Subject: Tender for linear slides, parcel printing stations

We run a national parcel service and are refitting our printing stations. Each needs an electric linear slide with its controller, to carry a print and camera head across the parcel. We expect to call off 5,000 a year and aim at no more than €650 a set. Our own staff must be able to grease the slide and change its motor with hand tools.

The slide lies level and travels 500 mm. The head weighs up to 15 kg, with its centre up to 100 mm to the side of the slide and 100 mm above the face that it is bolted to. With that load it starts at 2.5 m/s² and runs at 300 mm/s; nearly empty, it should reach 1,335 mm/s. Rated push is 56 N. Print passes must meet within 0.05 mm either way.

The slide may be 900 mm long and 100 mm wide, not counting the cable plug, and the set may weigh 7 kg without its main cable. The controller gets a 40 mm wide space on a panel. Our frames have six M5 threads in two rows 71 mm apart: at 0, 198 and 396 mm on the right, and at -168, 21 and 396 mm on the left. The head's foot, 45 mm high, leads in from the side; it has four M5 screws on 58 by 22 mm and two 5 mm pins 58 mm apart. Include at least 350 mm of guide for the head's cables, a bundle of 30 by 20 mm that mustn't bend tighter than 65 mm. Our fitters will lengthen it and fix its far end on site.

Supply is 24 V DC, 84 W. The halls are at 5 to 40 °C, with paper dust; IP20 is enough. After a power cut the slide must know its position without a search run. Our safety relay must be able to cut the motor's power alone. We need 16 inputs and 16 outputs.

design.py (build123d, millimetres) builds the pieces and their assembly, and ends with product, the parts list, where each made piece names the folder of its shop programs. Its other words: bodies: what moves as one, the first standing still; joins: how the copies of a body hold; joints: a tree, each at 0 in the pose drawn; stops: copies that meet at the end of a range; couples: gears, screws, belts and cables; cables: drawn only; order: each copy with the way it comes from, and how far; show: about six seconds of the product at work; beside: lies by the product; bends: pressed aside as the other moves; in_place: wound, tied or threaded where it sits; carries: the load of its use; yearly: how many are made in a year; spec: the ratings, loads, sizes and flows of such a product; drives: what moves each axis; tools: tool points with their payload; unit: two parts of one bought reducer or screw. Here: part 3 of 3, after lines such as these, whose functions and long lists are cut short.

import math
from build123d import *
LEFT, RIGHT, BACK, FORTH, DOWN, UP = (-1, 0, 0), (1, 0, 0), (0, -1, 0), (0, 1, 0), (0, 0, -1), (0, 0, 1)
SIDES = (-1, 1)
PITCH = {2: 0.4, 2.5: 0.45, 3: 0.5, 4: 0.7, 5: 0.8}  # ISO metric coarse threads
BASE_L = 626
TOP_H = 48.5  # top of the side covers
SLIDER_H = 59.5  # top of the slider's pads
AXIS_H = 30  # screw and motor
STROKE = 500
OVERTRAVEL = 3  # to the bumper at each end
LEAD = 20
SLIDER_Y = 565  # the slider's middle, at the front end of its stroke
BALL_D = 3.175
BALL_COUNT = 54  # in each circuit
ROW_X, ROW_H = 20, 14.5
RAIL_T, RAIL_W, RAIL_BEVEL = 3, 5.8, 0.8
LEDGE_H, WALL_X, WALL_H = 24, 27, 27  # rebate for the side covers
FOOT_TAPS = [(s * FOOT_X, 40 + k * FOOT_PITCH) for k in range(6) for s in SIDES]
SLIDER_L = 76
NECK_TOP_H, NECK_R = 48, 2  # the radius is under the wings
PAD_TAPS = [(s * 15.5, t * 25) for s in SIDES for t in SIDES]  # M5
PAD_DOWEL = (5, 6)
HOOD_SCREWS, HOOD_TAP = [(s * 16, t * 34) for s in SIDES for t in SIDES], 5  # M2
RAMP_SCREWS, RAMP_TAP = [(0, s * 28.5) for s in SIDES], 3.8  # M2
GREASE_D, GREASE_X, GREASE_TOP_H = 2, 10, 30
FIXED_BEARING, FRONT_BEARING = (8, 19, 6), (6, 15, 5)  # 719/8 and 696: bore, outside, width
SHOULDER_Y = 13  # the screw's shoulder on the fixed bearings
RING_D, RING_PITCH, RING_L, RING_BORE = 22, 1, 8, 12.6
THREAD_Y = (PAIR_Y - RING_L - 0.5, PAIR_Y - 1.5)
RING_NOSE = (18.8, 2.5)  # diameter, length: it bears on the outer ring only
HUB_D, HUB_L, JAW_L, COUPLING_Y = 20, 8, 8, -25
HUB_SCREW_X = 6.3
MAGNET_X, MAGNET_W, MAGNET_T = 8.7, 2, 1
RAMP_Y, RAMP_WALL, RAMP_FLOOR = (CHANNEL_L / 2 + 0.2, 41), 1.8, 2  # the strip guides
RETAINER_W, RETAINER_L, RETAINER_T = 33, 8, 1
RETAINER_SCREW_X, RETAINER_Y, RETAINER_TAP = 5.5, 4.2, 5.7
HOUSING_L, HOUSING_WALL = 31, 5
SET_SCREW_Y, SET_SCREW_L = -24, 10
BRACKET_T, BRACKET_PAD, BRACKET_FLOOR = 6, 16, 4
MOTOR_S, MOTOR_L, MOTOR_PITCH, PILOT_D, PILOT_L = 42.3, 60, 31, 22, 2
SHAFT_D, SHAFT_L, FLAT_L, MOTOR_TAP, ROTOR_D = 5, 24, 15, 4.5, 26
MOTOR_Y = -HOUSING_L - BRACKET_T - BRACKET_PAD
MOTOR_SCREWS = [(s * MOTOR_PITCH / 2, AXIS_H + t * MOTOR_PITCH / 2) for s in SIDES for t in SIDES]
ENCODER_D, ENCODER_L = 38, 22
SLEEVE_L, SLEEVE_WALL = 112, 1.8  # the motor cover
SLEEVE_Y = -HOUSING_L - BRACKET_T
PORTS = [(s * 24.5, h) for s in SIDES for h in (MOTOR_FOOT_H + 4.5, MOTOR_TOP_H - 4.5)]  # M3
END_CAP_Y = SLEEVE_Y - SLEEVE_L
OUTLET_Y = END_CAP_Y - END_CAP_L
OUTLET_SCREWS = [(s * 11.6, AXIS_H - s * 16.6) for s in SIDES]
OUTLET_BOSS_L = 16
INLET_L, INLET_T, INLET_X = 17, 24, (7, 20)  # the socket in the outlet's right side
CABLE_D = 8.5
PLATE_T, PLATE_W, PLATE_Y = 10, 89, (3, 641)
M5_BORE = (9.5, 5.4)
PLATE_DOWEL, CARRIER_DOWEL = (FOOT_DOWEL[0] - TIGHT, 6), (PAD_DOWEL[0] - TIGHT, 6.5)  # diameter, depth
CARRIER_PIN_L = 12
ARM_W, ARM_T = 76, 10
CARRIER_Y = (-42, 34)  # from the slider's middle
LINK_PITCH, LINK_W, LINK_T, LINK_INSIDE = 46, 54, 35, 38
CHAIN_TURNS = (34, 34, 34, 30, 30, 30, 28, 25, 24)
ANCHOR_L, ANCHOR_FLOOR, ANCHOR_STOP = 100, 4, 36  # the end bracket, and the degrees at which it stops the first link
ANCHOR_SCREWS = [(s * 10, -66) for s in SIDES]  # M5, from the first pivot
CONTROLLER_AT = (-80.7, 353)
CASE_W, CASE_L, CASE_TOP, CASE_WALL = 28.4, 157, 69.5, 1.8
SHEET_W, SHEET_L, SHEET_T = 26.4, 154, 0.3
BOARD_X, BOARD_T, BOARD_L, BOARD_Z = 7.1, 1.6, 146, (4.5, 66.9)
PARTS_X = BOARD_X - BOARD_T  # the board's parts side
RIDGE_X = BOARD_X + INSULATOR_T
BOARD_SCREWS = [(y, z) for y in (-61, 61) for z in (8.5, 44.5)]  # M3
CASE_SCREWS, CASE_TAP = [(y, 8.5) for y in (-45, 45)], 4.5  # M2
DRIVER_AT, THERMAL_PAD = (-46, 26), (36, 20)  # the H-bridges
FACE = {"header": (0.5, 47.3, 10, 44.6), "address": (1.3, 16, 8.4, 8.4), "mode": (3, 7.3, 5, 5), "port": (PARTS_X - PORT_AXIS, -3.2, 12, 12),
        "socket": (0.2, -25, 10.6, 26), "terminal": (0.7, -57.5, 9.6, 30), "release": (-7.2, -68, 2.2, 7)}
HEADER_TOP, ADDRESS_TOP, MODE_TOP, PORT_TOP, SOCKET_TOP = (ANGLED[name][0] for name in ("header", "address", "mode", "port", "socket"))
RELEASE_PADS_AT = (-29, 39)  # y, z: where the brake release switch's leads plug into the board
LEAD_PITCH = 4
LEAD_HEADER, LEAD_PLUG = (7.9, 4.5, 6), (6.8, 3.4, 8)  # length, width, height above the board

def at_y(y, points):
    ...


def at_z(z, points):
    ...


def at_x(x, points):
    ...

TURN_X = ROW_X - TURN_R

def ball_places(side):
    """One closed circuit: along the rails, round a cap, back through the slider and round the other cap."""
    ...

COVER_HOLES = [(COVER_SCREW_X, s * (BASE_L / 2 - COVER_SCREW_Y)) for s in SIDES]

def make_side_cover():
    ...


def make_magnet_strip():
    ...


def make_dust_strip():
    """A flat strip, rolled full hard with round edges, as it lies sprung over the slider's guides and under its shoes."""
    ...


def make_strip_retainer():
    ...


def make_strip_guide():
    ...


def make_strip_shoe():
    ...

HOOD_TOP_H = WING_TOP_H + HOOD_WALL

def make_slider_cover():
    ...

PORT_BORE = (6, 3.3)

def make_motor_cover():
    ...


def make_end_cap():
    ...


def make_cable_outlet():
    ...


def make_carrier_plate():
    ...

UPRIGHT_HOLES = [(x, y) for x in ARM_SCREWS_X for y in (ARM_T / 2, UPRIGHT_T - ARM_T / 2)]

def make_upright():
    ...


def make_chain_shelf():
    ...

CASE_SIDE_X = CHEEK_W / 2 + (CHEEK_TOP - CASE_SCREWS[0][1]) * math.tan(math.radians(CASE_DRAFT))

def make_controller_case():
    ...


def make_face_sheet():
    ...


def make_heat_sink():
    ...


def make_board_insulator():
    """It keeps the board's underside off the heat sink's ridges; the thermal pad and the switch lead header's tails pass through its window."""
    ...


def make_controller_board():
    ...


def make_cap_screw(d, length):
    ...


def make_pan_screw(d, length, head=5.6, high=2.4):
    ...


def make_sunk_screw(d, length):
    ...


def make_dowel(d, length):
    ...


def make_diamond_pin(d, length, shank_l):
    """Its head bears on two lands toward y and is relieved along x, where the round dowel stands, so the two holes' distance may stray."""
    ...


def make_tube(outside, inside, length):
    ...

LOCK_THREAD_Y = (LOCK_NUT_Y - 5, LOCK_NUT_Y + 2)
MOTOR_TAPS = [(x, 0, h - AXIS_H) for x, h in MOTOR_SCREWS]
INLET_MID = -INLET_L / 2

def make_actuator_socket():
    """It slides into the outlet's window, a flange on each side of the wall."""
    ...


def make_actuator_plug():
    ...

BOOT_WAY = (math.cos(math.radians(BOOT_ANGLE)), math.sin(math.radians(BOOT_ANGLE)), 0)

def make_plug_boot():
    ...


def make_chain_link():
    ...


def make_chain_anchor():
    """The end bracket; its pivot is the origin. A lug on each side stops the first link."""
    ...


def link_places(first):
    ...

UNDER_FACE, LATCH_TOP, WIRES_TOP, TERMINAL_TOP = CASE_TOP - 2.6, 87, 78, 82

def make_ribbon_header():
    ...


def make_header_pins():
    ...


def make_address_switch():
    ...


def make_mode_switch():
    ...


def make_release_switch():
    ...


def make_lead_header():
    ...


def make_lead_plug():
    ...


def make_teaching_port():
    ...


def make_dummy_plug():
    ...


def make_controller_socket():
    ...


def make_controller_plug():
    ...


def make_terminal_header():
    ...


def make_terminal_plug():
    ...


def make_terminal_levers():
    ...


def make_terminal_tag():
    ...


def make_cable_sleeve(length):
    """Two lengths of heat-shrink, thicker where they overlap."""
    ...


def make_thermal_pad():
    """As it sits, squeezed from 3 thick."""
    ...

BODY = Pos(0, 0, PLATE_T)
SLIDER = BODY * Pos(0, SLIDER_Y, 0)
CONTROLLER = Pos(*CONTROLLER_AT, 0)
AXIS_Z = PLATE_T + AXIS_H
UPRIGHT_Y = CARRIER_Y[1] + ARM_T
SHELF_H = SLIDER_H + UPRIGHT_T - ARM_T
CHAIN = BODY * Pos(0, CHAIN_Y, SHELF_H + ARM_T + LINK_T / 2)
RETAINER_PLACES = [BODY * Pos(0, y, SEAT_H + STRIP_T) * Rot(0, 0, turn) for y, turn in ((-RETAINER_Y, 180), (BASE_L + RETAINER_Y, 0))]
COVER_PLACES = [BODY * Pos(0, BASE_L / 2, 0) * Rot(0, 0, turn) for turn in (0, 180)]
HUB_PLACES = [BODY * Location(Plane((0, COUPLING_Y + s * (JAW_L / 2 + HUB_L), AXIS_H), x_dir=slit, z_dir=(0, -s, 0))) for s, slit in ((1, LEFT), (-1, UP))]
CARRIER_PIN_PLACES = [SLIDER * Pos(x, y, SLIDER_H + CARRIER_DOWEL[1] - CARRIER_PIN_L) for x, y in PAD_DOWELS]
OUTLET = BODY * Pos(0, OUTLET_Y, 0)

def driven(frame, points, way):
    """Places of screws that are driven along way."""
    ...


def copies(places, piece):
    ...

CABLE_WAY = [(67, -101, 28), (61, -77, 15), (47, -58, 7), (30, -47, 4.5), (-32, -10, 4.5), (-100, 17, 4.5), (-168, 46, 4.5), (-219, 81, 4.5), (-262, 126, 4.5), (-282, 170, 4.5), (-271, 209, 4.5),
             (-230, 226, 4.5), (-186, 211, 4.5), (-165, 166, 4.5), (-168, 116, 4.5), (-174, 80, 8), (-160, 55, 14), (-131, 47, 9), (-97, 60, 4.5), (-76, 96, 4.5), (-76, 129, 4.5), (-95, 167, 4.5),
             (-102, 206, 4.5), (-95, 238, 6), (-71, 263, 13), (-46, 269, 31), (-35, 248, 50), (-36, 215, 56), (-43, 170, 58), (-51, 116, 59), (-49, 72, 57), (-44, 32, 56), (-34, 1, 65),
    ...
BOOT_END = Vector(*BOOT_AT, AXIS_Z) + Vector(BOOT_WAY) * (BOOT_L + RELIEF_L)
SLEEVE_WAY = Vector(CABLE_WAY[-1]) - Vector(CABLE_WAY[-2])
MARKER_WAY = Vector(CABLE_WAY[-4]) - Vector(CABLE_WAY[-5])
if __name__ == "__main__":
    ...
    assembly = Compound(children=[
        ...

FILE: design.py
        *copies(driven(BODY, at_y(MOTOR_Y + BRACKET_FLOOR, MOTOR_SCREWS), BACK), make_cap_screw(3, 8)),  # Motor screw
        BODY * Pos(0, SLEEVE_Y, 0) * make_motor_cover(),  # Motor cover-1
        BODY * Pos(0, END_CAP_Y, 0) * make_end_cap(),  # End cap-1
        *copies(driven(BODY, at_y(-HOUSING_L - PORT_BORE[1], PORTS), BACK) + driven(BODY, at_y(OUTLET_Y + 3, PORTS), FORTH), make_cap_screw(3, 10)),  # Motor cover screw
        OUTLET * make_cable_outlet(),  # Cable outlet-1
        *copies(driven(OUTLET, at_y(-OUTLET_BOSS_L, OUTLET_SCREWS), FORTH), make_pan_screw(2.9, 22)),  # Outlet screw
        OUTLET * make_actuator_socket(),  # Actuator socket-1
        OUTLET * make_actuator_plug(),  # Actuator plug-1
        OUTLET * make_plug_boot(),  # Plug boot-1
        *copies(COVER_PLACES, make_side_cover()),  # Side cover
        *copies([place * Pos(MAGNET_X, 0, TOP_H) for place in COVER_PLACES], make_magnet_strip()),  # Magnet strip
        *copies([place * Pos(x, y, TOP_H) for place in COVER_PLACES for x, y in COVER_HOLES], make_pan_screw(3, 8, 5.8, 1.3)),  # Side cover screw
        *copies([SLIDER * Rot(0, 0, turn) for turn in (0, 180)], make_strip_guide()),  # Strip guide
        *copies(driven(SLIDER, at_z(NECK_TOP_H + RAMP_FLOOR, RAMP_SCREWS), DOWN), make_cap_screw(2, 5)),  # Strip guide screw
        BODY * Pos(0, 0, TOP_H) * make_dust_strip(),  # Dust strip-1
        *copies(RETAINER_PLACES, make_strip_retainer()),  # Strip retainer
        *copies([place * Pos(s * RETAINER_SCREW_X, 0, RETAINER_T) for place in RETAINER_PLACES for s in SIDES], make_pan_screw(3, 6)),  # Retainer screw
        SLIDER * make_slider_cover(),  # Slider cover-1
        *copies([SLIDER * Rot(0, 0, turn) for turn in (0, 180)], make_strip_shoe()),  # Strip shoe
        *copies(driven(SLIDER, at_z(HOOD_TOP_H, HOOD_SCREWS), DOWN), make_sunk_screw(2, 6)),  # Slider cover screw
        SLIDER * Pos(0, 0, SLIDER_H) * make_carrier_plate(),  # Carrier plate-1
        CARRIER_PIN_PLACES[0] * make_dowel(PAD_DOWEL[0], CARRIER_PIN_L),  # Carrier dowel-1
        CARRIER_PIN_PLACES[1] * make_diamond_pin(PAD_DOWEL[0], CARRIER_PIN_L, CARRIER_DOWEL[1]),  # Carrier diamond pin-1
        *copies(driven(SLIDER, at_z(SLIDER_H + ARM_T - M5_BORE[1], PAD_TAPS), DOWN), make_cap_screw(5, 12)),  # Carrier screw
        SLIDER * Pos(0, UPRIGHT_Y, SLIDER_H) * Rot(90, 0, 0) * make_upright(),  # Upright-1
        SLIDER * Pos(0, CARRIER_Y[1], SHELF_H) * make_chain_shelf(),  # Chain shelf-1
        *copies(driven(SLIDER, [(x, UPRIGHT_Y, SLIDER_H + z) for x, z in UPRIGHT_HOLES], BACK), make_cap_screw(4, 20)),  # Upright screw
        CHAIN * make_chain_anchor(),  # Chain end bracket-1
        *copies(link_places(CHAIN), make_chain_link()),  # Chain link
        *copies(driven(CHAIN, at_z(ANCHOR_FLOOR - LINK_T / 2, ANCHOR_SCREWS), DOWN), make_cap_screw(5, 12)),  # Chain screw
        CONTROLLER * make_heat_sink(),  # Heat sink-1
        CONTROLLER * Pos(BOARD_X, *DRIVER_AT) * make_thermal_pad(),  # Thermal pad-1
        CONTROLLER * Location(Plane((RIDGE_X, 0, 0), x_dir=BACK, z_dir=LEFT)) * make_board_insulator(),  # Board insulator-1
        CONTROLLER * Location(Plane((BOARD_X, 0, 0), x_dir=BACK, z_dir=LEFT)) * make_controller_board(),  # Controller board-1
        *copies(driven(CONTROLLER, at_x(PARTS_X, BOARD_SCREWS), RIGHT), make_pan_screw(3, 5)),  # Board screw
        CONTROLLER * make_ribbon_header(),  # Ribbon header-1
        CONTROLLER * make_header_pins(),  # Header pins-1
        CONTROLLER * make_address_switch(),  # Address switch-1
        CONTROLLER * make_mode_switch(),  # Mode switch-1
        CONTROLLER * make_release_switch(),  # Brake release switch-1
        CONTROLLER * make_lead_header(),  # Switch lead header-1
        CONTROLLER * make_lead_plug(),  # Switch lead plug-1
        CONTROLLER * make_teaching_port(),  # Teaching port-1
        CONTROLLER * make_controller_socket(),  # Controller socket-1
        CONTROLLER * make_terminal_header(),  # Terminal header-1
        CONTROLLER * make_controller_case(),  # Controller case-1
        *copies(driven(CONTROLLER, at_x(CASE_SIDE_X, CASE_SCREWS), LEFT), make_sunk_screw(2, 5)),  # Case screw
        CONTROLLER * Pos(0, 0, CASE_TOP - SHEET_T) * make_face_sheet(),  # Face sheet-1
        CONTROLLER * Pos(*FACE["port"][:2], PORT_TOP) * make_dummy_plug(),  # Dummy plug-1
        CONTROLLER * make_controller_plug(),  # Controller plug-1
        CONTROLLER * make_terminal_plug(),  # Terminal plug-1
        CONTROLLER * make_terminal_levers(),  # Terminal levers-1
        CONTROLLER * make_terminal_tag(),  # Terminal tag-1
        Location(Plane(CABLE_WAY[-2], z_dir=SLEEVE_WAY)) * make_cable_sleeve(SLEEVE_WAY.length),  # Cable sleeve-1
        Location(Plane(CABLE_WAY[-5], z_dir=MARKER_WAY)) * make_tube(9.2, CABLE_D + 0.1, MARKER_WAY.length),  # Cable marker-1
    ])


# ---------------------------------------------------------------- product


def each(name, count, first=1):
    return [f"{name}-{k}" for k in range(first, first + count)]


def made(folder, material, finish, threads=(), **more):
    return {"folder": folder, "material": material, "finish": finish, **({"threads": list(threads)} if threads else {}), **more}


def unit(name, material, finish, grams, **more):
    return {"bought": name, "material": material, "finish": finish, "grams": grams, **more}

def thread(male, d, start, end, pitch=None):
    return {"male": male, "d": d, "pitch": pitch or PITCH[d], "from": list(start), "to": list(end)}


def put(names, way=UP, travel=30):
    return {"put": [names] if isinstance(names, str) else names, "from": list(way), "travel": travel}


def cable(d, finish, points, ways):
    """A cable on the frame through points. It heads as ways gives it by a point's number, and else from the point before to the one after."""
    ways = {k % len(points): Vector(way) for k, way in ways.items()}
    points = [Vector(p) for p in points]
    heading = lambda k: ways[k] if k in ways else (points[k + 1] - points[k]).normalized() + (points[k] - points[k - 1]).normalized()
    return {"d": d, "finish": finish, "through": [["frame", list(p), list(heading(k).normalized())] for k, p in enumerate(points)]}


def in_controller(x, y, z):
    return (CONTROLLER_AT[0] + x, CONTROLLER_AT[1] + y, z)


def fan_wire(k, colour):
    """One bundle of the main cable's cores, from the sleeve to the controller's plug."""
    x, y = FACE["socket"][:2]
    turn = math.radians(60 * k)
    start = Vector(CABLE_WAY[-1]) + Vector(2.4 * math.cos(turn), 0, 2.4 * math.sin(turn))
    row = y + 5 - 2.6 * k
    return cable(1.8, colour, [start, in_controller(13, row - 1, 88 - k), in_controller(x, row, WIRES_TOP)], {0: SLEEVE_WAY, 1: (-1, -0.1, 0.15), -1: DOWN})


def switch_lead(side, colour):
    """From the brake release switch to its plug, with a loop long enough to lift the case off."""
    (x0, y0), (y1, z1), x, off = FACE["release"][:2], RELEASE_PADS_AT, -9.6, side * LEAD_PITCH / 2
    loop = [(x0, y0 + off, UNDER_FACE - 4), (x, -50, 49 + off), (x, 5, 49 + off), (x, 19 + off, 37), (x, 5, 24 - off), (x, -18, 24 - off), (x, y1 - off, 32), (PARTS_X - LEAD_PLUG[2], y1 - off, z1)]
    return cable(1.2, colour, [in_controller(*p) for p in loop], {0: DOWN, 1: FORTH, 2: FORTH, 4: BACK, 5: BACK, 6: UP, -1: RIGHT})


SILVER, CAST_PAINT, PROFILE, PLATE = "anodised aluminium", "#b4b8c0 paint", "aluminium 6063-T6", "aluminium 6061-T6"
RAIL_STEEL, DIE_ALLOY, TURNED_STEEL, HOUSING_PLASTIC = "bearing steel 100Cr6", "aluminium A380", "free-cutting steel 11SMnPb30", "PC-ABS V0"
STRIP_STEEL = "stainless spring steel 301"  # full hard, and so magnetic; the slider bends it to 270 MPa each way, half of what it endures
SCREW_UNIT = "ball screw and nut 10 x 20, rolled C10, two starts, thread 600 long and open at the front, ends machined, nut with grease ports, 3 kN"
MOTOR_UNIT = "NEMA 17 stepper motor 42 x 60, D shaft 5, 24 V 2 A, 0.7 N m, with battery-less absolute encoder, 8192 counts"
PAIR_UNIT = "angular contact ball bearing 719/8, 8 x 19 x 6, matched back to back with light preload"
COUPLING_UNIT = "jaw coupling 20 x 24 with clamp hubs, bores 5 and 6, 3 N m"
CHAIN_UNIT = "cable chain 25 x 38, pitch 46, radius 75, nine links with end bracket that stops at 36 degrees"
CABLE_UNIT = "24-pole crimp plug with hood, 3 A a pole"
HEADER_UNIT = "latched ribbon header, 2 x 20 poles at 1.27, right-angle, tails staggered in four rows"
TERMINAL_UNIT = "spring terminal plug, 8 poles, 3.5 mm, 8 A"
BALLS = each("Guide ball", 2 * BALL_COUNT)
CARRIER_PINS = ["Carrier dowel-1", "Carrier diamond pin-1"]
CHAIN_COPIES = ["Chain end bracket-1", *each("Chain link", len(CHAIN_TURNS))]
CONTROLLER_BOARD_PARTS = ["Ribbon header-1", "Address switch-1", "Mode switch-1", "Teaching port-1", "Controller socket-1", "Terminal header-1", "Switch lead header-1"]


def balls(side, where):
    """The balls of one circuit whose places (x outward, y) pass a test, from the rear forward."""
    first, places = BALL_COUNT * (side > 0), [place.position for place in ball_places(1)]
    return [BALLS[first + k] for k, p in sorted(enumerate(places), key=lambda ball: ball[1].Y) if where(p.X, p.Y)]


def row(side, loaded):
    return balls(side, lambda x, y: abs(y) < SLIDER_L / 2 + 0.01 and (x > TURN_X) == loaded)


def cap_steps(end):
    """Each cap of one end is filled with the greased balls of its turn, shut by its guide, and pressed into the slider."""
    steps = []
    for side in SIDES:
        k, turn = 2 + end + (side > 0), balls(side, lambda x, y: end * y > SLIDER_L / 2 + 0.01)
        steps += [{"group": f"cap {k}", "steps": [put(f"Return cap-{k}"), *[put(ball, (0, -end, 0), 10) for ball in turn[::-end]], put(f"Return guide-{k}", (0, -end, 0), 10)]}, put(f"@cap {k}", (0, end, 0), 10)]
    return steps


def row_steps(side):
    """With this side of the slider turned up, the loaded row is laid in its track and the wire put over it."""
    return [*[put(ball, (side, 0, 0), 10) for ball in row(side, True)], put(f"Ball retainer-{1 + (side > 0)}", (side, 0, 0), 10)]


def seal_steps(end):
    way, first = (0, end, 0), 2 + end
    return [put(each("End seal", 2, first), way, 10), put(each("Seal plate", 2, first), way, 10), *[put(screw, way, 20) for screw in each("Return cap screw", 4, 2 * first - 1)]]


product = {
    "name": "Electric ball-screw slider, 500 mm stroke, with chain bracket and controller",
    "yearly": 5000,
    "pieces": {
        "Mounting plate": made("mounting_plate", PLATE, SILVER),
        "Base": made("base", PROFILE, SILVER, set=True),
        "Base rail": made("base_rail", RAIL_STEEL, "ground steel"),
        "Slider": made("slider", PROFILE, SILVER),
        "Slider rail": made("slider_rail", RAIL_STEEL, "ground steel"),
        "Return cap": made("return_cap", "acetal (POM)", "black plastic"),
        "Return guide": made("return_guide", "acetal (POM)", "black plastic"),
        "Ball retainer": made("ball_retainer", "stainless steel 304", "stainless steel"),
        "End seal": made("end_seal", "rubber NBR", "black rubber"),
        "Seal plate": made("seal_plate", "stainless steel 304", "stainless steel"),
        "Bearing housing": made("bearing_housing", DIE_ALLOY, "#c9ced8 paint", [thread(False, RING_D, (0, THREAD_Y[0], AXIS_H), (0, THREAD_Y[1], AXIS_H), RING_PITCH)]),
        "Bearing ring": made("bearing_ring", TURNED_STEEL, "blackened steel", [thread(True, RING_D, (0, 0, RING_NOSE[1]), (0, 0, RING_L), RING_PITCH)]),
        "Bearing spacer": made("bearing_spacer", TURNED_STEEL, "blackened steel"),
        "Front cover": made("front_cover", DIE_ALLOY, CAST_PAINT),
        "Bumper": made("bumper", "TPU", "#c98a2b plastic"),
        "Motor bracket": made("motor_bracket", DIE_ALLOY, "#c9ced8 paint"),
        "Motor cover": made("motor_cover", PROFILE, SILVER),
        "End cap": made("end_cap", HOUSING_PLASTIC, "#c9ced8 plastic"),
        "Cable outlet": made("cable_outlet", HOUSING_PLASTIC, "#8d939e plastic"),
        "Side cover": made("side_cover", PROFILE, SILVER),
        "Strip guide": made("strip_guide", "acetal (POM)", "white plastic"),
        "Strip shoe": made("strip_shoe", "acetal (POM)", "white plastic"),
        "Dust strip": made("dust_strip", STRIP_STEEL, "#55575b stainless steel", flexible=True),
        "Strip retainer": made("strip_retainer", "stainless steel 304", "stainless steel"),
        "Slider cover": made("slider_cover", HOUSING_PLASTIC, "#7c8392 plastic"),
        "Carrier plate": made("carrier_plate", PLATE, SILVER),
        "Upright": made("upright", PLATE, SILVER),
        "Chain shelf": made("chain_shelf", PLATE, SILVER),
        "Heat sink": made("heat_sink", PROFILE, SILVER),
        "Board insulator": made("board_insulator", "PET", "white plastic"),
        "Controller board": made("controller_board", "FR4", "green"),
        "Controller case": made("controller_case", HOUSING_PLASTIC, "#d9dce2 plastic"),
        "Face sheet": made("face_sheet", "PET", "#4c5a5c plastic"),
        "Ball screw": unit(SCREW_UNIT, "bearing steel", "bright steel", 350, threads=[thread(True, FIXED_BEARING[0], (0, 0, LOCK_THREAD_Y[0]), (0, 0, LOCK_THREAD_Y[1]), 1)]),
        "Ball nut": unit(SCREW_UNIT, "bearing steel", "grey steel", 90),
        "Guide ball": {"bought": f"BALL {BALL_D}"},
        "Sealing ball": {"bought": f"BALL {GREASE_D}"},
        "Grease nipple": unit("drive-in flush grease nipple 3.5", "steel", "zinc steel", 0.2),
        "Fixed bearing outer ring": unit(PAIR_UNIT, "bearing steel", "ground steel", 4.5),
        "Fixed bearing inner ring": unit(PAIR_UNIT, "bearing steel", "ground steel", 2.5),
        "Front bearing outer ring": {"bought": "BEARING 696"},
        "Front bearing inner ring": {"bought": "BEARING 696"},
        "Lock nut": {"bought": "ISO4035 M8x1"},
        "Circlip": unit("shaft circlip DIN 471 6 x 0.7, groove 5.7 x 0.8", "spring steel", "blackened spring steel", 0.143, flexible=True),
        "Screw hub": unit(COUPLING_UNIT + ", 6 mm hub", "aluminium", "aluminium", 7, threads=[thread(False, 2.5, (HUB_SCREW_X, -0.4, HUB_L / 2), (HUB_SCREW_X, -7, HUB_L / 2))]),
        "Motor hub": unit(COUPLING_UNIT + ", 5 mm hub", "aluminium", "aluminium", 7, threads=[thread(False, 2.5, (HUB_SCREW_X, -0.4, HUB_L / 2), (HUB_SCREW_X, -7, HUB_L / 2))]),
        "Coupling spider": unit(COUPLING_UNIT + ", spider", "TPU", "red plastic", 2),
        "Motor bells": unit(MOTOR_UNIT, "die-cast aluminium", "aluminium", 55, threads=[thread(False, 3, p, (p[0], -MOTOR_TAP, p[2])) for p in MOTOR_TAPS]),
        "Motor stator": unit(MOTOR_UNIT, "laminated steel", "black paint", 298),
        "Motor rotor": unit(MOTOR_UNIT, "steel", "ground steel", 142),
        "Encoder": unit(MOTOR_UNIT, "plastic", "black plastic", 35),
        "Actuator socket": unit("24-pole panel socket, 3 A a pole", "PBT", "black plastic", 5),
        "Actuator plug": unit(CABLE_UNIT, "PBT", "white plastic", 3),
        "Plug boot": unit(CABLE_UNIT, "PVC", "#1b1c1f plastic", 10),
        "Magnet strip": unit("rubber magnet strip 2 x 1, cut to length", "magnetic rubber", "#2a2522 rubber", 4.5),
        "Chain link": unit(CHAIN_UNIT, "PA6-GF30", "#16191f plastic", 30),
        "Chain end bracket": unit(CHAIN_UNIT, "PA6-GF30", "#16191f plastic", 28),
        "Thermal pad": unit("self-adhesive thermal gap pad 36 x 20 x 3, 2 W/mK", "acrylic foam", "grey rubber", 3.6),
        "Ribbon header": unit(HEADER_UNIT, "PBT", "black plastic", 9),
        "Header pins": unit(HEADER_UNIT, "brass", "gold", 1.5),
        "Address switch": unit("rotary code switch, 16 positions, right-angle, 2 x 3 pins at 2.54", "PBT", "white plastic", 1.5),
        "Mode switch": unit("slide switch, right-angle, 24 V 0.1 A", "PBT", "grey plastic", 1),
        "Brake release switch": unit("panel slide switch, 24 V 0.3 A", "PBT", "black plastic", 0.6),
        "Switch lead header": unit("keyed board header, 3 ways at 2 mm with the middle pin left out, 2 A", "PA6", "white plastic", 0.2),
        "Switch lead plug": unit("keyed crimp plug, 3 ways at 2 mm, 2 A", "PA6", "white plastic", 0.1),
        "Teaching port": unit("mini-DIN socket, 8 poles, right-angle", "PBT", "black plastic", 4),
        "Dummy plug": unit("mini-DIN dummy plug, 8 poles, bridging 5 to 8 and 4 to 6", "PVC", "black plastic", 6),
        "Controller socket": unit("24-pole board socket, 2 x 12 at 2 mm, right-angle, 3 A a pole", "PA6", "white plastic", 4),
        "Controller plug": unit("24-pole crimp plug, 3 A a pole", "PA6", "white plastic", 3),
        "Terminal header": unit("terminal header, 8 poles, 3.5 mm, right-angle, 8 A", "PA6", "#3f8f55 plastic", 4),
        "Terminal plug": unit(TERMINAL_UNIT, "PA6", "#4fa565 plastic", 5),
        "Terminal levers": unit(TERMINAL_UNIT, "PA6", "orange plastic", 0.3),
        "Terminal tag": unit(TERMINAL_UNIT, "PET", "white plastic", 0.1),
        "Cable sleeve": unit("heat-shrink sleeve on the cable", "PVC", "#33363b plastic", 1.5),
        "Cable marker": unit("marker tag on the cable", "PVC", "white plastic", 0.5),
        "Carrier diamond pin": unit("diamond locating pin 5 x 12, straight, hardened, shank m6, head g6", "steel", "bright steel", 1.6),
        "Side cover screw": unit("thin-head cross screw M3x8", "stainless steel", "stainless steel", 0.6, threads=[thread(True, 3, (0, 0, 0), (0, 0, -8))]),
        **{name: {"bought": size, "finish": "bright steel" if size.startswith("ISO2338") else "zinc steel"} for name, size in {
            "Foot screw": "ISO4762 M5x12", "Foot dowel": "ISO2338 4x10", "Return cap screw": "ISO4762 M2x14", "Nut screw": "ISO4762 M3x10", "Locating pin": "ISO2338 3x8", "End screw": "ISO4762 M4x12",
            "Hub screw": "ISO4762 M2.5x8", "Motor unit set screw": f"ISO4026 M4x{SET_SCREW_L}", "Motor screw": "ISO4762 M3x8", "Motor cover screw": "ISO4762 M3x10", "Outlet screw": "TAPPING 2.9x22",
            "Retainer screw": "ISO7045 M3x6", "Strip guide screw": "ISO4762 M2x5", "Slider cover screw": "ISO10642 M2x6", "Carrier dowel": "ISO2338 5x12", "Carrier screw": "ISO4762 M5x12", "Upright screw": "ISO4762 M4x20",
            "Chain screw": "ISO4762 M5x12", "Board screw": "ISO7045 M3x5", "Case screw": "ISO10642 M2x5"}.items()},
    },
    "bodies": {
        "frame": ["Mounting plate-1", "Base-1"],
        "slider": ["Slider-1", *each("Slider rail", 2), *BALLS, *each("Return cap", 4), *each("Return guide", 4), *each("Ball retainer", 2), *each("End seal", 4), *each("Seal plate", 4), *each("Return cap screw", 8),
                   *each("Grease nipple", 2), *each("Sealing ball", 2), "Ball nut-1", *each("Nut screw", 4), *each("Strip guide", 2), *each("Strip guide screw", 2), "Slider cover-1", *each("Strip shoe", 2), *each("Slider cover screw", 4),
                   "Carrier plate-1", *CARRIER_PINS, *each("Carrier screw", 4), "Upright-1", "Chain shelf-1", *each("Upright screw", 6), *CHAIN_COPIES, *each("Chain screw", 2)],
        "screw": ["Ball screw-1", *each("Fixed bearing inner ring", 2), "Front bearing inner ring-1", "Circlip-1", "Bearing spacer-1", "Lock nut-1", "Screw hub-1", "Motor hub-1", "Coupling spider-1",
                  *each("Hub screw", 2), "Motor rotor-1"],
    },
    "joins": [
        *[[name, "Base-1", "crimp"] for name in each("Base rail", 2)],  # the ribs beside each seat are rolled down on the rail's bevels
        *[[name, "Base-1", "press"] for name in each("Locating pin", 2)],
        *[[name, "Mounting plate-1", "press"] for name in each("Foot dowel", 2)],
        *[[name, "Carrier plate-1", "press"] for name in CARRIER_PINS],  # the diamond pin goes in with its lands along the stroke
        *[[a, b, "linked"] for a, b in zip(CHAIN_COPIES, CHAIN_COPIES[1:])],
        ["Locating pin-3", "Bearing housing-1", "press"],
        *[[name, "Slider-1", "glue"] for name in each("Slider rail", 2)],
        *[[name, "Slider-1", "press"] for name in each("Grease nipple", 2) + each("Sealing ball", 2) + each("Return cap", 4)],
        *[[name, "Slider cover-1", "press"] for name in each("Strip shoe", 2)],
        ["Bumper-1", "Bearing housing-1", "press"], ["Bumper-2", "Front cover-1", "press"],
        ["Front bearing inner ring-1", "Ball screw-1", "press"],
        ["Screw hub-1", "Ball screw-1", "clamp"], ["Motor hub-1", "Motor rotor-1", "clamp"],
        *[[f"Magnet strip-{k}", f"Side cover-{k}", "glue"] for k in (1, 2)],
        *[[name, "Controller board-1", "solder"] for name in CONTROLLER_BOARD_PARTS],
        ["Thermal pad-1", "Heat sink-1", "glue"], ["Face sheet-1", "Controller case-1", "glue"],  # both are self-adhesive
        ["Brake release switch-1", "Controller case-1", "glue"],  # bonded behind its window
        ["Switch lead plug-1", "Switch lead header-1", "press"], ["Actuator plug-1", "Actuator socket-1", "press"], ["Controller plug-1", "Controller socket-1", "press"], ["Terminal plug-1", "Terminal header-1", "press"], ["Dummy plug-1", "Teaching port-1", "press"],
    ],
    "joints": [
        {"name": "slide", "type": "slide", "on": "frame", "moves": "slider", "at": [0, SLIDER_Y, PLATE_T + ROW_H], "axis": list(FORTH), "range": [-STROKE - OVERTRAVEL, OVERTRAVEL]},
        {"name": "screw", "type": "hinge", "on": "frame", "moves": "screw", "at": [0, SHOULDER_Y - FIXED_BEARING[2], AXIS_Z], "axis": list(FORTH)},
    ],
    "stops": [{"joint": "slide", "at": -STROKE - OVERTRAVEL, "between": ["Slider-1", "Bumper-1"]}, {"joint": "slide", "at": OVERTRAVEL, "between": ["Ball nut-1", "Bumper-2"]}],
    "couples": [{"follows": "screw", "drive": "slide", "ratio": -360 / LEAD, "between": ["Ball screw-1", "Ball nut-1"], "unit": True}],
    # 56 N is the rated push: 0.25 N m on a 20 mm lead at 90% gives 71 N, and friction takes 12 N; the motor's 0.7 N m gives 198 N from rest.
    # 15 kg with the slider and the turning parts take 53 N at 0.3 g. Top speed is for a light load, with the motor's field weakened.
    # The controller holds starts and stops to 10 m/s2, so that the screw doesn't whirl.
    "drives": [{"joint": "slide", "by": ["Motor stator-1", "Motor rotor-1"], "rated": 56, "peak": 198, "speed": 1335, "brake": False}],
    "tools": [{"on": "Carrier plate-1", "at": [0, SLIDER_Y, PLATE_T + SLIDER_H + ARM_T], "payload_kg": 15}],
    "bends": [*[["Dust strip-1", name] for name in (*each("Strip guide", 2), *each("Strip guide screw", 2), *each("Strip shoe", 2), "Slider-1")],
              *[[f"End seal-{k}", f"Base rail-{2 - k % 2}"] for k in range(1, 5)]],
    # Supply: the user's 24 V, 3.5 A at most, comes in at the terminal plug, as control power (24V) and, through the user's safety relay, as motor power (MPI).
    # Rails on the board: VM 24 V 2.5 A behind an electronic fuse that trips at 3 A and a MOSFET that blocks a reversed supply; +5V 1 A from the step-down converter; +3V3 0.3 A from the regulator.
    # An electrolytic damps the converter's input when the terminal is plugged in live, and a polymer capacitor on its output keeps its loop stable.
    # The processor caps the motor's draw at 2.5 A. Each bank of eight outputs has a 0.5 A fuse of its own.
    # Motor: two H-bridges of 3.6 A, one a phase of 2 A, through the controller socket, the main cable, the actuator socket and the motor leads.
    # Braking: from 28 V a chopper that VM itself feeds switches in 17 ohms, 47 W against the 41 W that the rated load gives back; the processor reads VM.
    # Encoder: +5V and an RS-485 pair, the same way and through the encoder lead. No brake, limit switch or fan is fitted.
    # That pair and the teaching port's each pass a TVS array at their connector, and their receivers read an idle, terminated line as high.
    # Inputs: the 16 of the header and EMG each have 6k8 before their optocoupler and 1k across it, so they stay off to 6 V and bear a reversed supply.
    # Stop: the user's button, S1, the pendant's stop and enable contacts (or the dummy plug) and S2 lie in series with the safety relay's coil.
    # The relay cuts MPI and so both bridges; EMG, wired to S2, tells the processor.
    "cables": [
        cable(CABLE_D, "#1d1f23 rubber", [BOOT_END, *CABLE_WAY], {0: BOOT_WAY, -5: MARKER_WAY, -4: MARKER_WAY, -2: SLEEVE_WAY, -1: SLEEVE_WAY}),
        *[fan_wire(k, f"{colour} plastic") for k, colour in enumerate(("red", "#b06a8c", "grey", "#2f6b50", "blue", "orange"))],
        cable(3, "red plastic", [(-12, MOTOR_Y - MOTOR_L, AXIS_Z + 18), (-11, MOTOR_Y - MOTOR_L - ENCODER_L, AXIS_Z + 17.5), (-5, OUTLET_Y + 2, AXIS_Z + 4), (INLET_X[0], OUTLET_Y + INLET_MID - 2, AXIS_Z + 4)],
              {0: BACK, 2: BACK, -1: RIGHT}),
        cable(3, "grey plastic", [(-5, MOTOR_Y - MOTOR_L - ENCODER_L, AXIS_Z - 4), (-5, OUTLET_Y + 2, AXIS_Z - 4), (INLET_X[0], OUTLET_Y + INLET_MID - 2, AXIS_Z - 4)], {0: BACK, 1: BACK, -1: RIGHT}),
        *[switch_lead(side, f"{colour} plastic") for side, colour in zip(SIDES, ("red", "black"))],
    ],
    # The lock nut, the bearing ring, the set screw and the screws of the ball nut, the chain bracket and the coupling go in with medium thread locker.
    # The motor unit's set screw takes 1.2 N m.
    # The slider's screws that pass through plastic have a dry nylon patch instead.
    # Its M2 screws take 0.08 N m only; the return caps are placed by their pilots.
    # The nut is centred by its seat. The front cover finds its place on its bearing, and is tightened with the slider at the front.
    "order": [
        put("Base-1"),
        *[{"put": [name], "path": [[-side * 2 * RAIL_T, 0, 0], [0, 0, WALL_H]]} for name, side in zip(each("Base rail", 2), SIDES)],
        {"group": "slider", "steps": [
            put("Slider-1"), put("Slider rail-1", LEFT, 10), put("Slider rail-2", RIGHT, 10), put(each("Sealing ball", 2), DOWN, 5), put("Grease nipple-1", LEFT, 10), put("Grease nipple-2", RIGHT, 10),
            put(each("Strip guide", 2)), put(each("Strip guide screw", 2)), *cap_steps(-1),
            *[put(list(pair), FORTH, SLIDER_L + 5) for pair in zip(row(-1, False), row(1, False))], *cap_steps(1),
            *row_steps(-1), *row_steps(1), *seal_steps(-1), *seal_steps(1),
            put(["Ball screw-1", "Ball nut-1"], FORTH, BASE_L + 10), put(each("Nut screw", 4), FORTH, 15)]},
        put("@slider", FORTH, BASE_L + 30),
        put(each("Locating pin", 2), BACK, 10),
        {"group": "housing", "steps": [put("Bearing housing-1"), put("Bumper-1", FORTH, 15), put("Locating pin-3", BACK, 10)]},
        put("@housing", BACK, 50),
        put(each("End screw", 4), BACK, 40),
        put(["Fixed bearing outer ring-2", "Fixed bearing inner ring-2"], BACK, 50),
        put(["Fixed bearing outer ring-1", "Fixed bearing inner ring-1"], BACK, 50),
        put("Bearing ring-1", BACK, 40), put("Bearing spacer-1", BACK, 40), put("Lock nut-1", BACK, 30),
        put("Bumper-2", FORTH, 30),
        put(["Front bearing outer ring-1", "Front bearing inner ring-1"], FORTH, 15), put("Circlip-1", FORTH, 10),
        put("Front cover-1", FORTH, 20), put(each("End screw", 4, 5), FORTH, 20),
        {"group": "screw hub", "steps": [put("Screw hub-1"), put("Hub screw-1", DOWN, 15), put("Coupling spider-1", BACK, 15)]},
        put("@screw hub", BACK, 30),
        {"group": "motor unit", "steps": [
            put(["Motor bells-1", "Motor stator-1", "Motor rotor-1", "Encoder-1"]), put("Motor hub-1", FORTH, 20), put("Hub screw-2", driven(HUB_PLACES[1], [(0, 0, 0)], BACK)[0].z_axis.direction, 15),
            put("Motor bracket-1", FORTH, 45), put(each("Motor screw", 4), FORTH, 45), put("Motor cover-1", BACK, SLEEVE_L), put(each("Motor cover screw", 4), FORTH, 20),
            put("End cap-1", BACK, 15), put(each("Motor cover screw", 4, 5), BACK, 15),
            {"group": "outlet", "steps": [put("Cable outlet-1"), put("Actuator socket-1", FORTH, 20)]}, put("@outlet", BACK, 15), put(each("Outlet screw", 2), BACK, 30)]},
        put("@motor unit", BACK, 30), put("Motor unit set screw-1"),
        {"group": "right cover", "steps": [put("Side cover-1"), put("Magnet strip-1")]}, {"put": ["@right cover"], "from": list(RIGHT), "travel": 30},
        {"group": "left cover", "steps": [put("Side cover-2"), put("Magnet strip-2")]}, {"put": ["@left cover"], "from": list(LEFT), "travel": 30},
        put(each("Side cover screw", 4)),
        put("Dust strip-1"), put(each("Strip retainer", 2)), put(each("Retainer screw", 4)),
        {"group": "hood", "steps": [put("Slider cover-1"), put(each("Strip shoe", 2), DOWN, 10)]}, put("@hood"), put(each("Slider cover screw", 4)),
        {"group": "plate", "steps": [put("Mounting plate-1"), put(each("Foot dowel", 2))]}, put("@plate", DOWN), put(each("Foot screw", len(FOOT_TAPS)), DOWN),
        {"group": "carrier", "steps": [put("Carrier plate-1"), put(CARRIER_PINS, DOWN)]}, put("@carrier"), put(each("Carrier screw", 4)),
        put("Upright-1", FORTH), put([f"Upright screw-{k}" for k in (1, 3, 5)], FORTH), put("Chain shelf-1"), put([f"Upright screw-{k}" for k in (2, 4, 6)], FORTH),
        put("Chain end bracket-1"), put(each("Chain screw", 2), UP, 50), *[{"put": [link], "in_place": "opened"} for link in CHAIN_COPIES[1:]],
        {"group": "controller", "steps": [
            put("Heat sink-1"), put("Thermal pad-1", LEFT), put("Board insulator-1", LEFT),
            {"group": "board", "steps": [put("Controller board-1"), put(["Ribbon header-1", "Header pins-1"], LEFT), put(CONTROLLER_BOARD_PARTS[1:], LEFT)]},
            put("@board", LEFT), put(each("Board screw", 4), LEFT), put("Switch lead plug-1", LEFT),
            {"group": "case", "steps": [put("Controller case-1"), put("Brake release switch-1", DOWN, CASE_TOP), put("Face sheet-1")]},
            put("@case", UP, LATCH_TOP), put(each("Case screw", 2), RIGHT, 10),
            put("Dummy plug-1"), put(["Terminal plug-1", "Terminal levers-1", "Terminal tag-1"]), put("Controller plug-1")]},
        put("@controller"),
        put(["Actuator plug-1", "Plug boot-1"], RIGHT),
        put(["Cable sleeve-1", "Cable marker-1"]),
    ],
    "show": [{"move": {"slide": -STROKE}, "seconds": 2}, {"move": {"slide": -STROKE * 0.6}, "seconds": 1}, {"move": {"slide": -STROKE * 0.3}, "seconds": 1}, {"move": {"slide": -STROKE * 0.8}, "seconds": 1},
             {"move": {"slide": 0}, "seconds": 1.5}],
    "carries": [{"on": ["Carrier plate-1"], "newtons": 150}],
    "beside": ["Heat sink-1"],
    "spec": {"grams": 6200,  # the actuator's 3.6 kg and the controller's 0.25 kg, with an estimate of 2.35 kg for plate, bracket and chain
             "mates": [["Motor bracket-1", "NEMA 17"]], "volts": 24, "watts": 84, "ip": 20,
             "work": [{"drive": "screw", "by": "motor", "out": "slide", "travel": STROKE, "newtons": 56, "rated": 700}]},
}
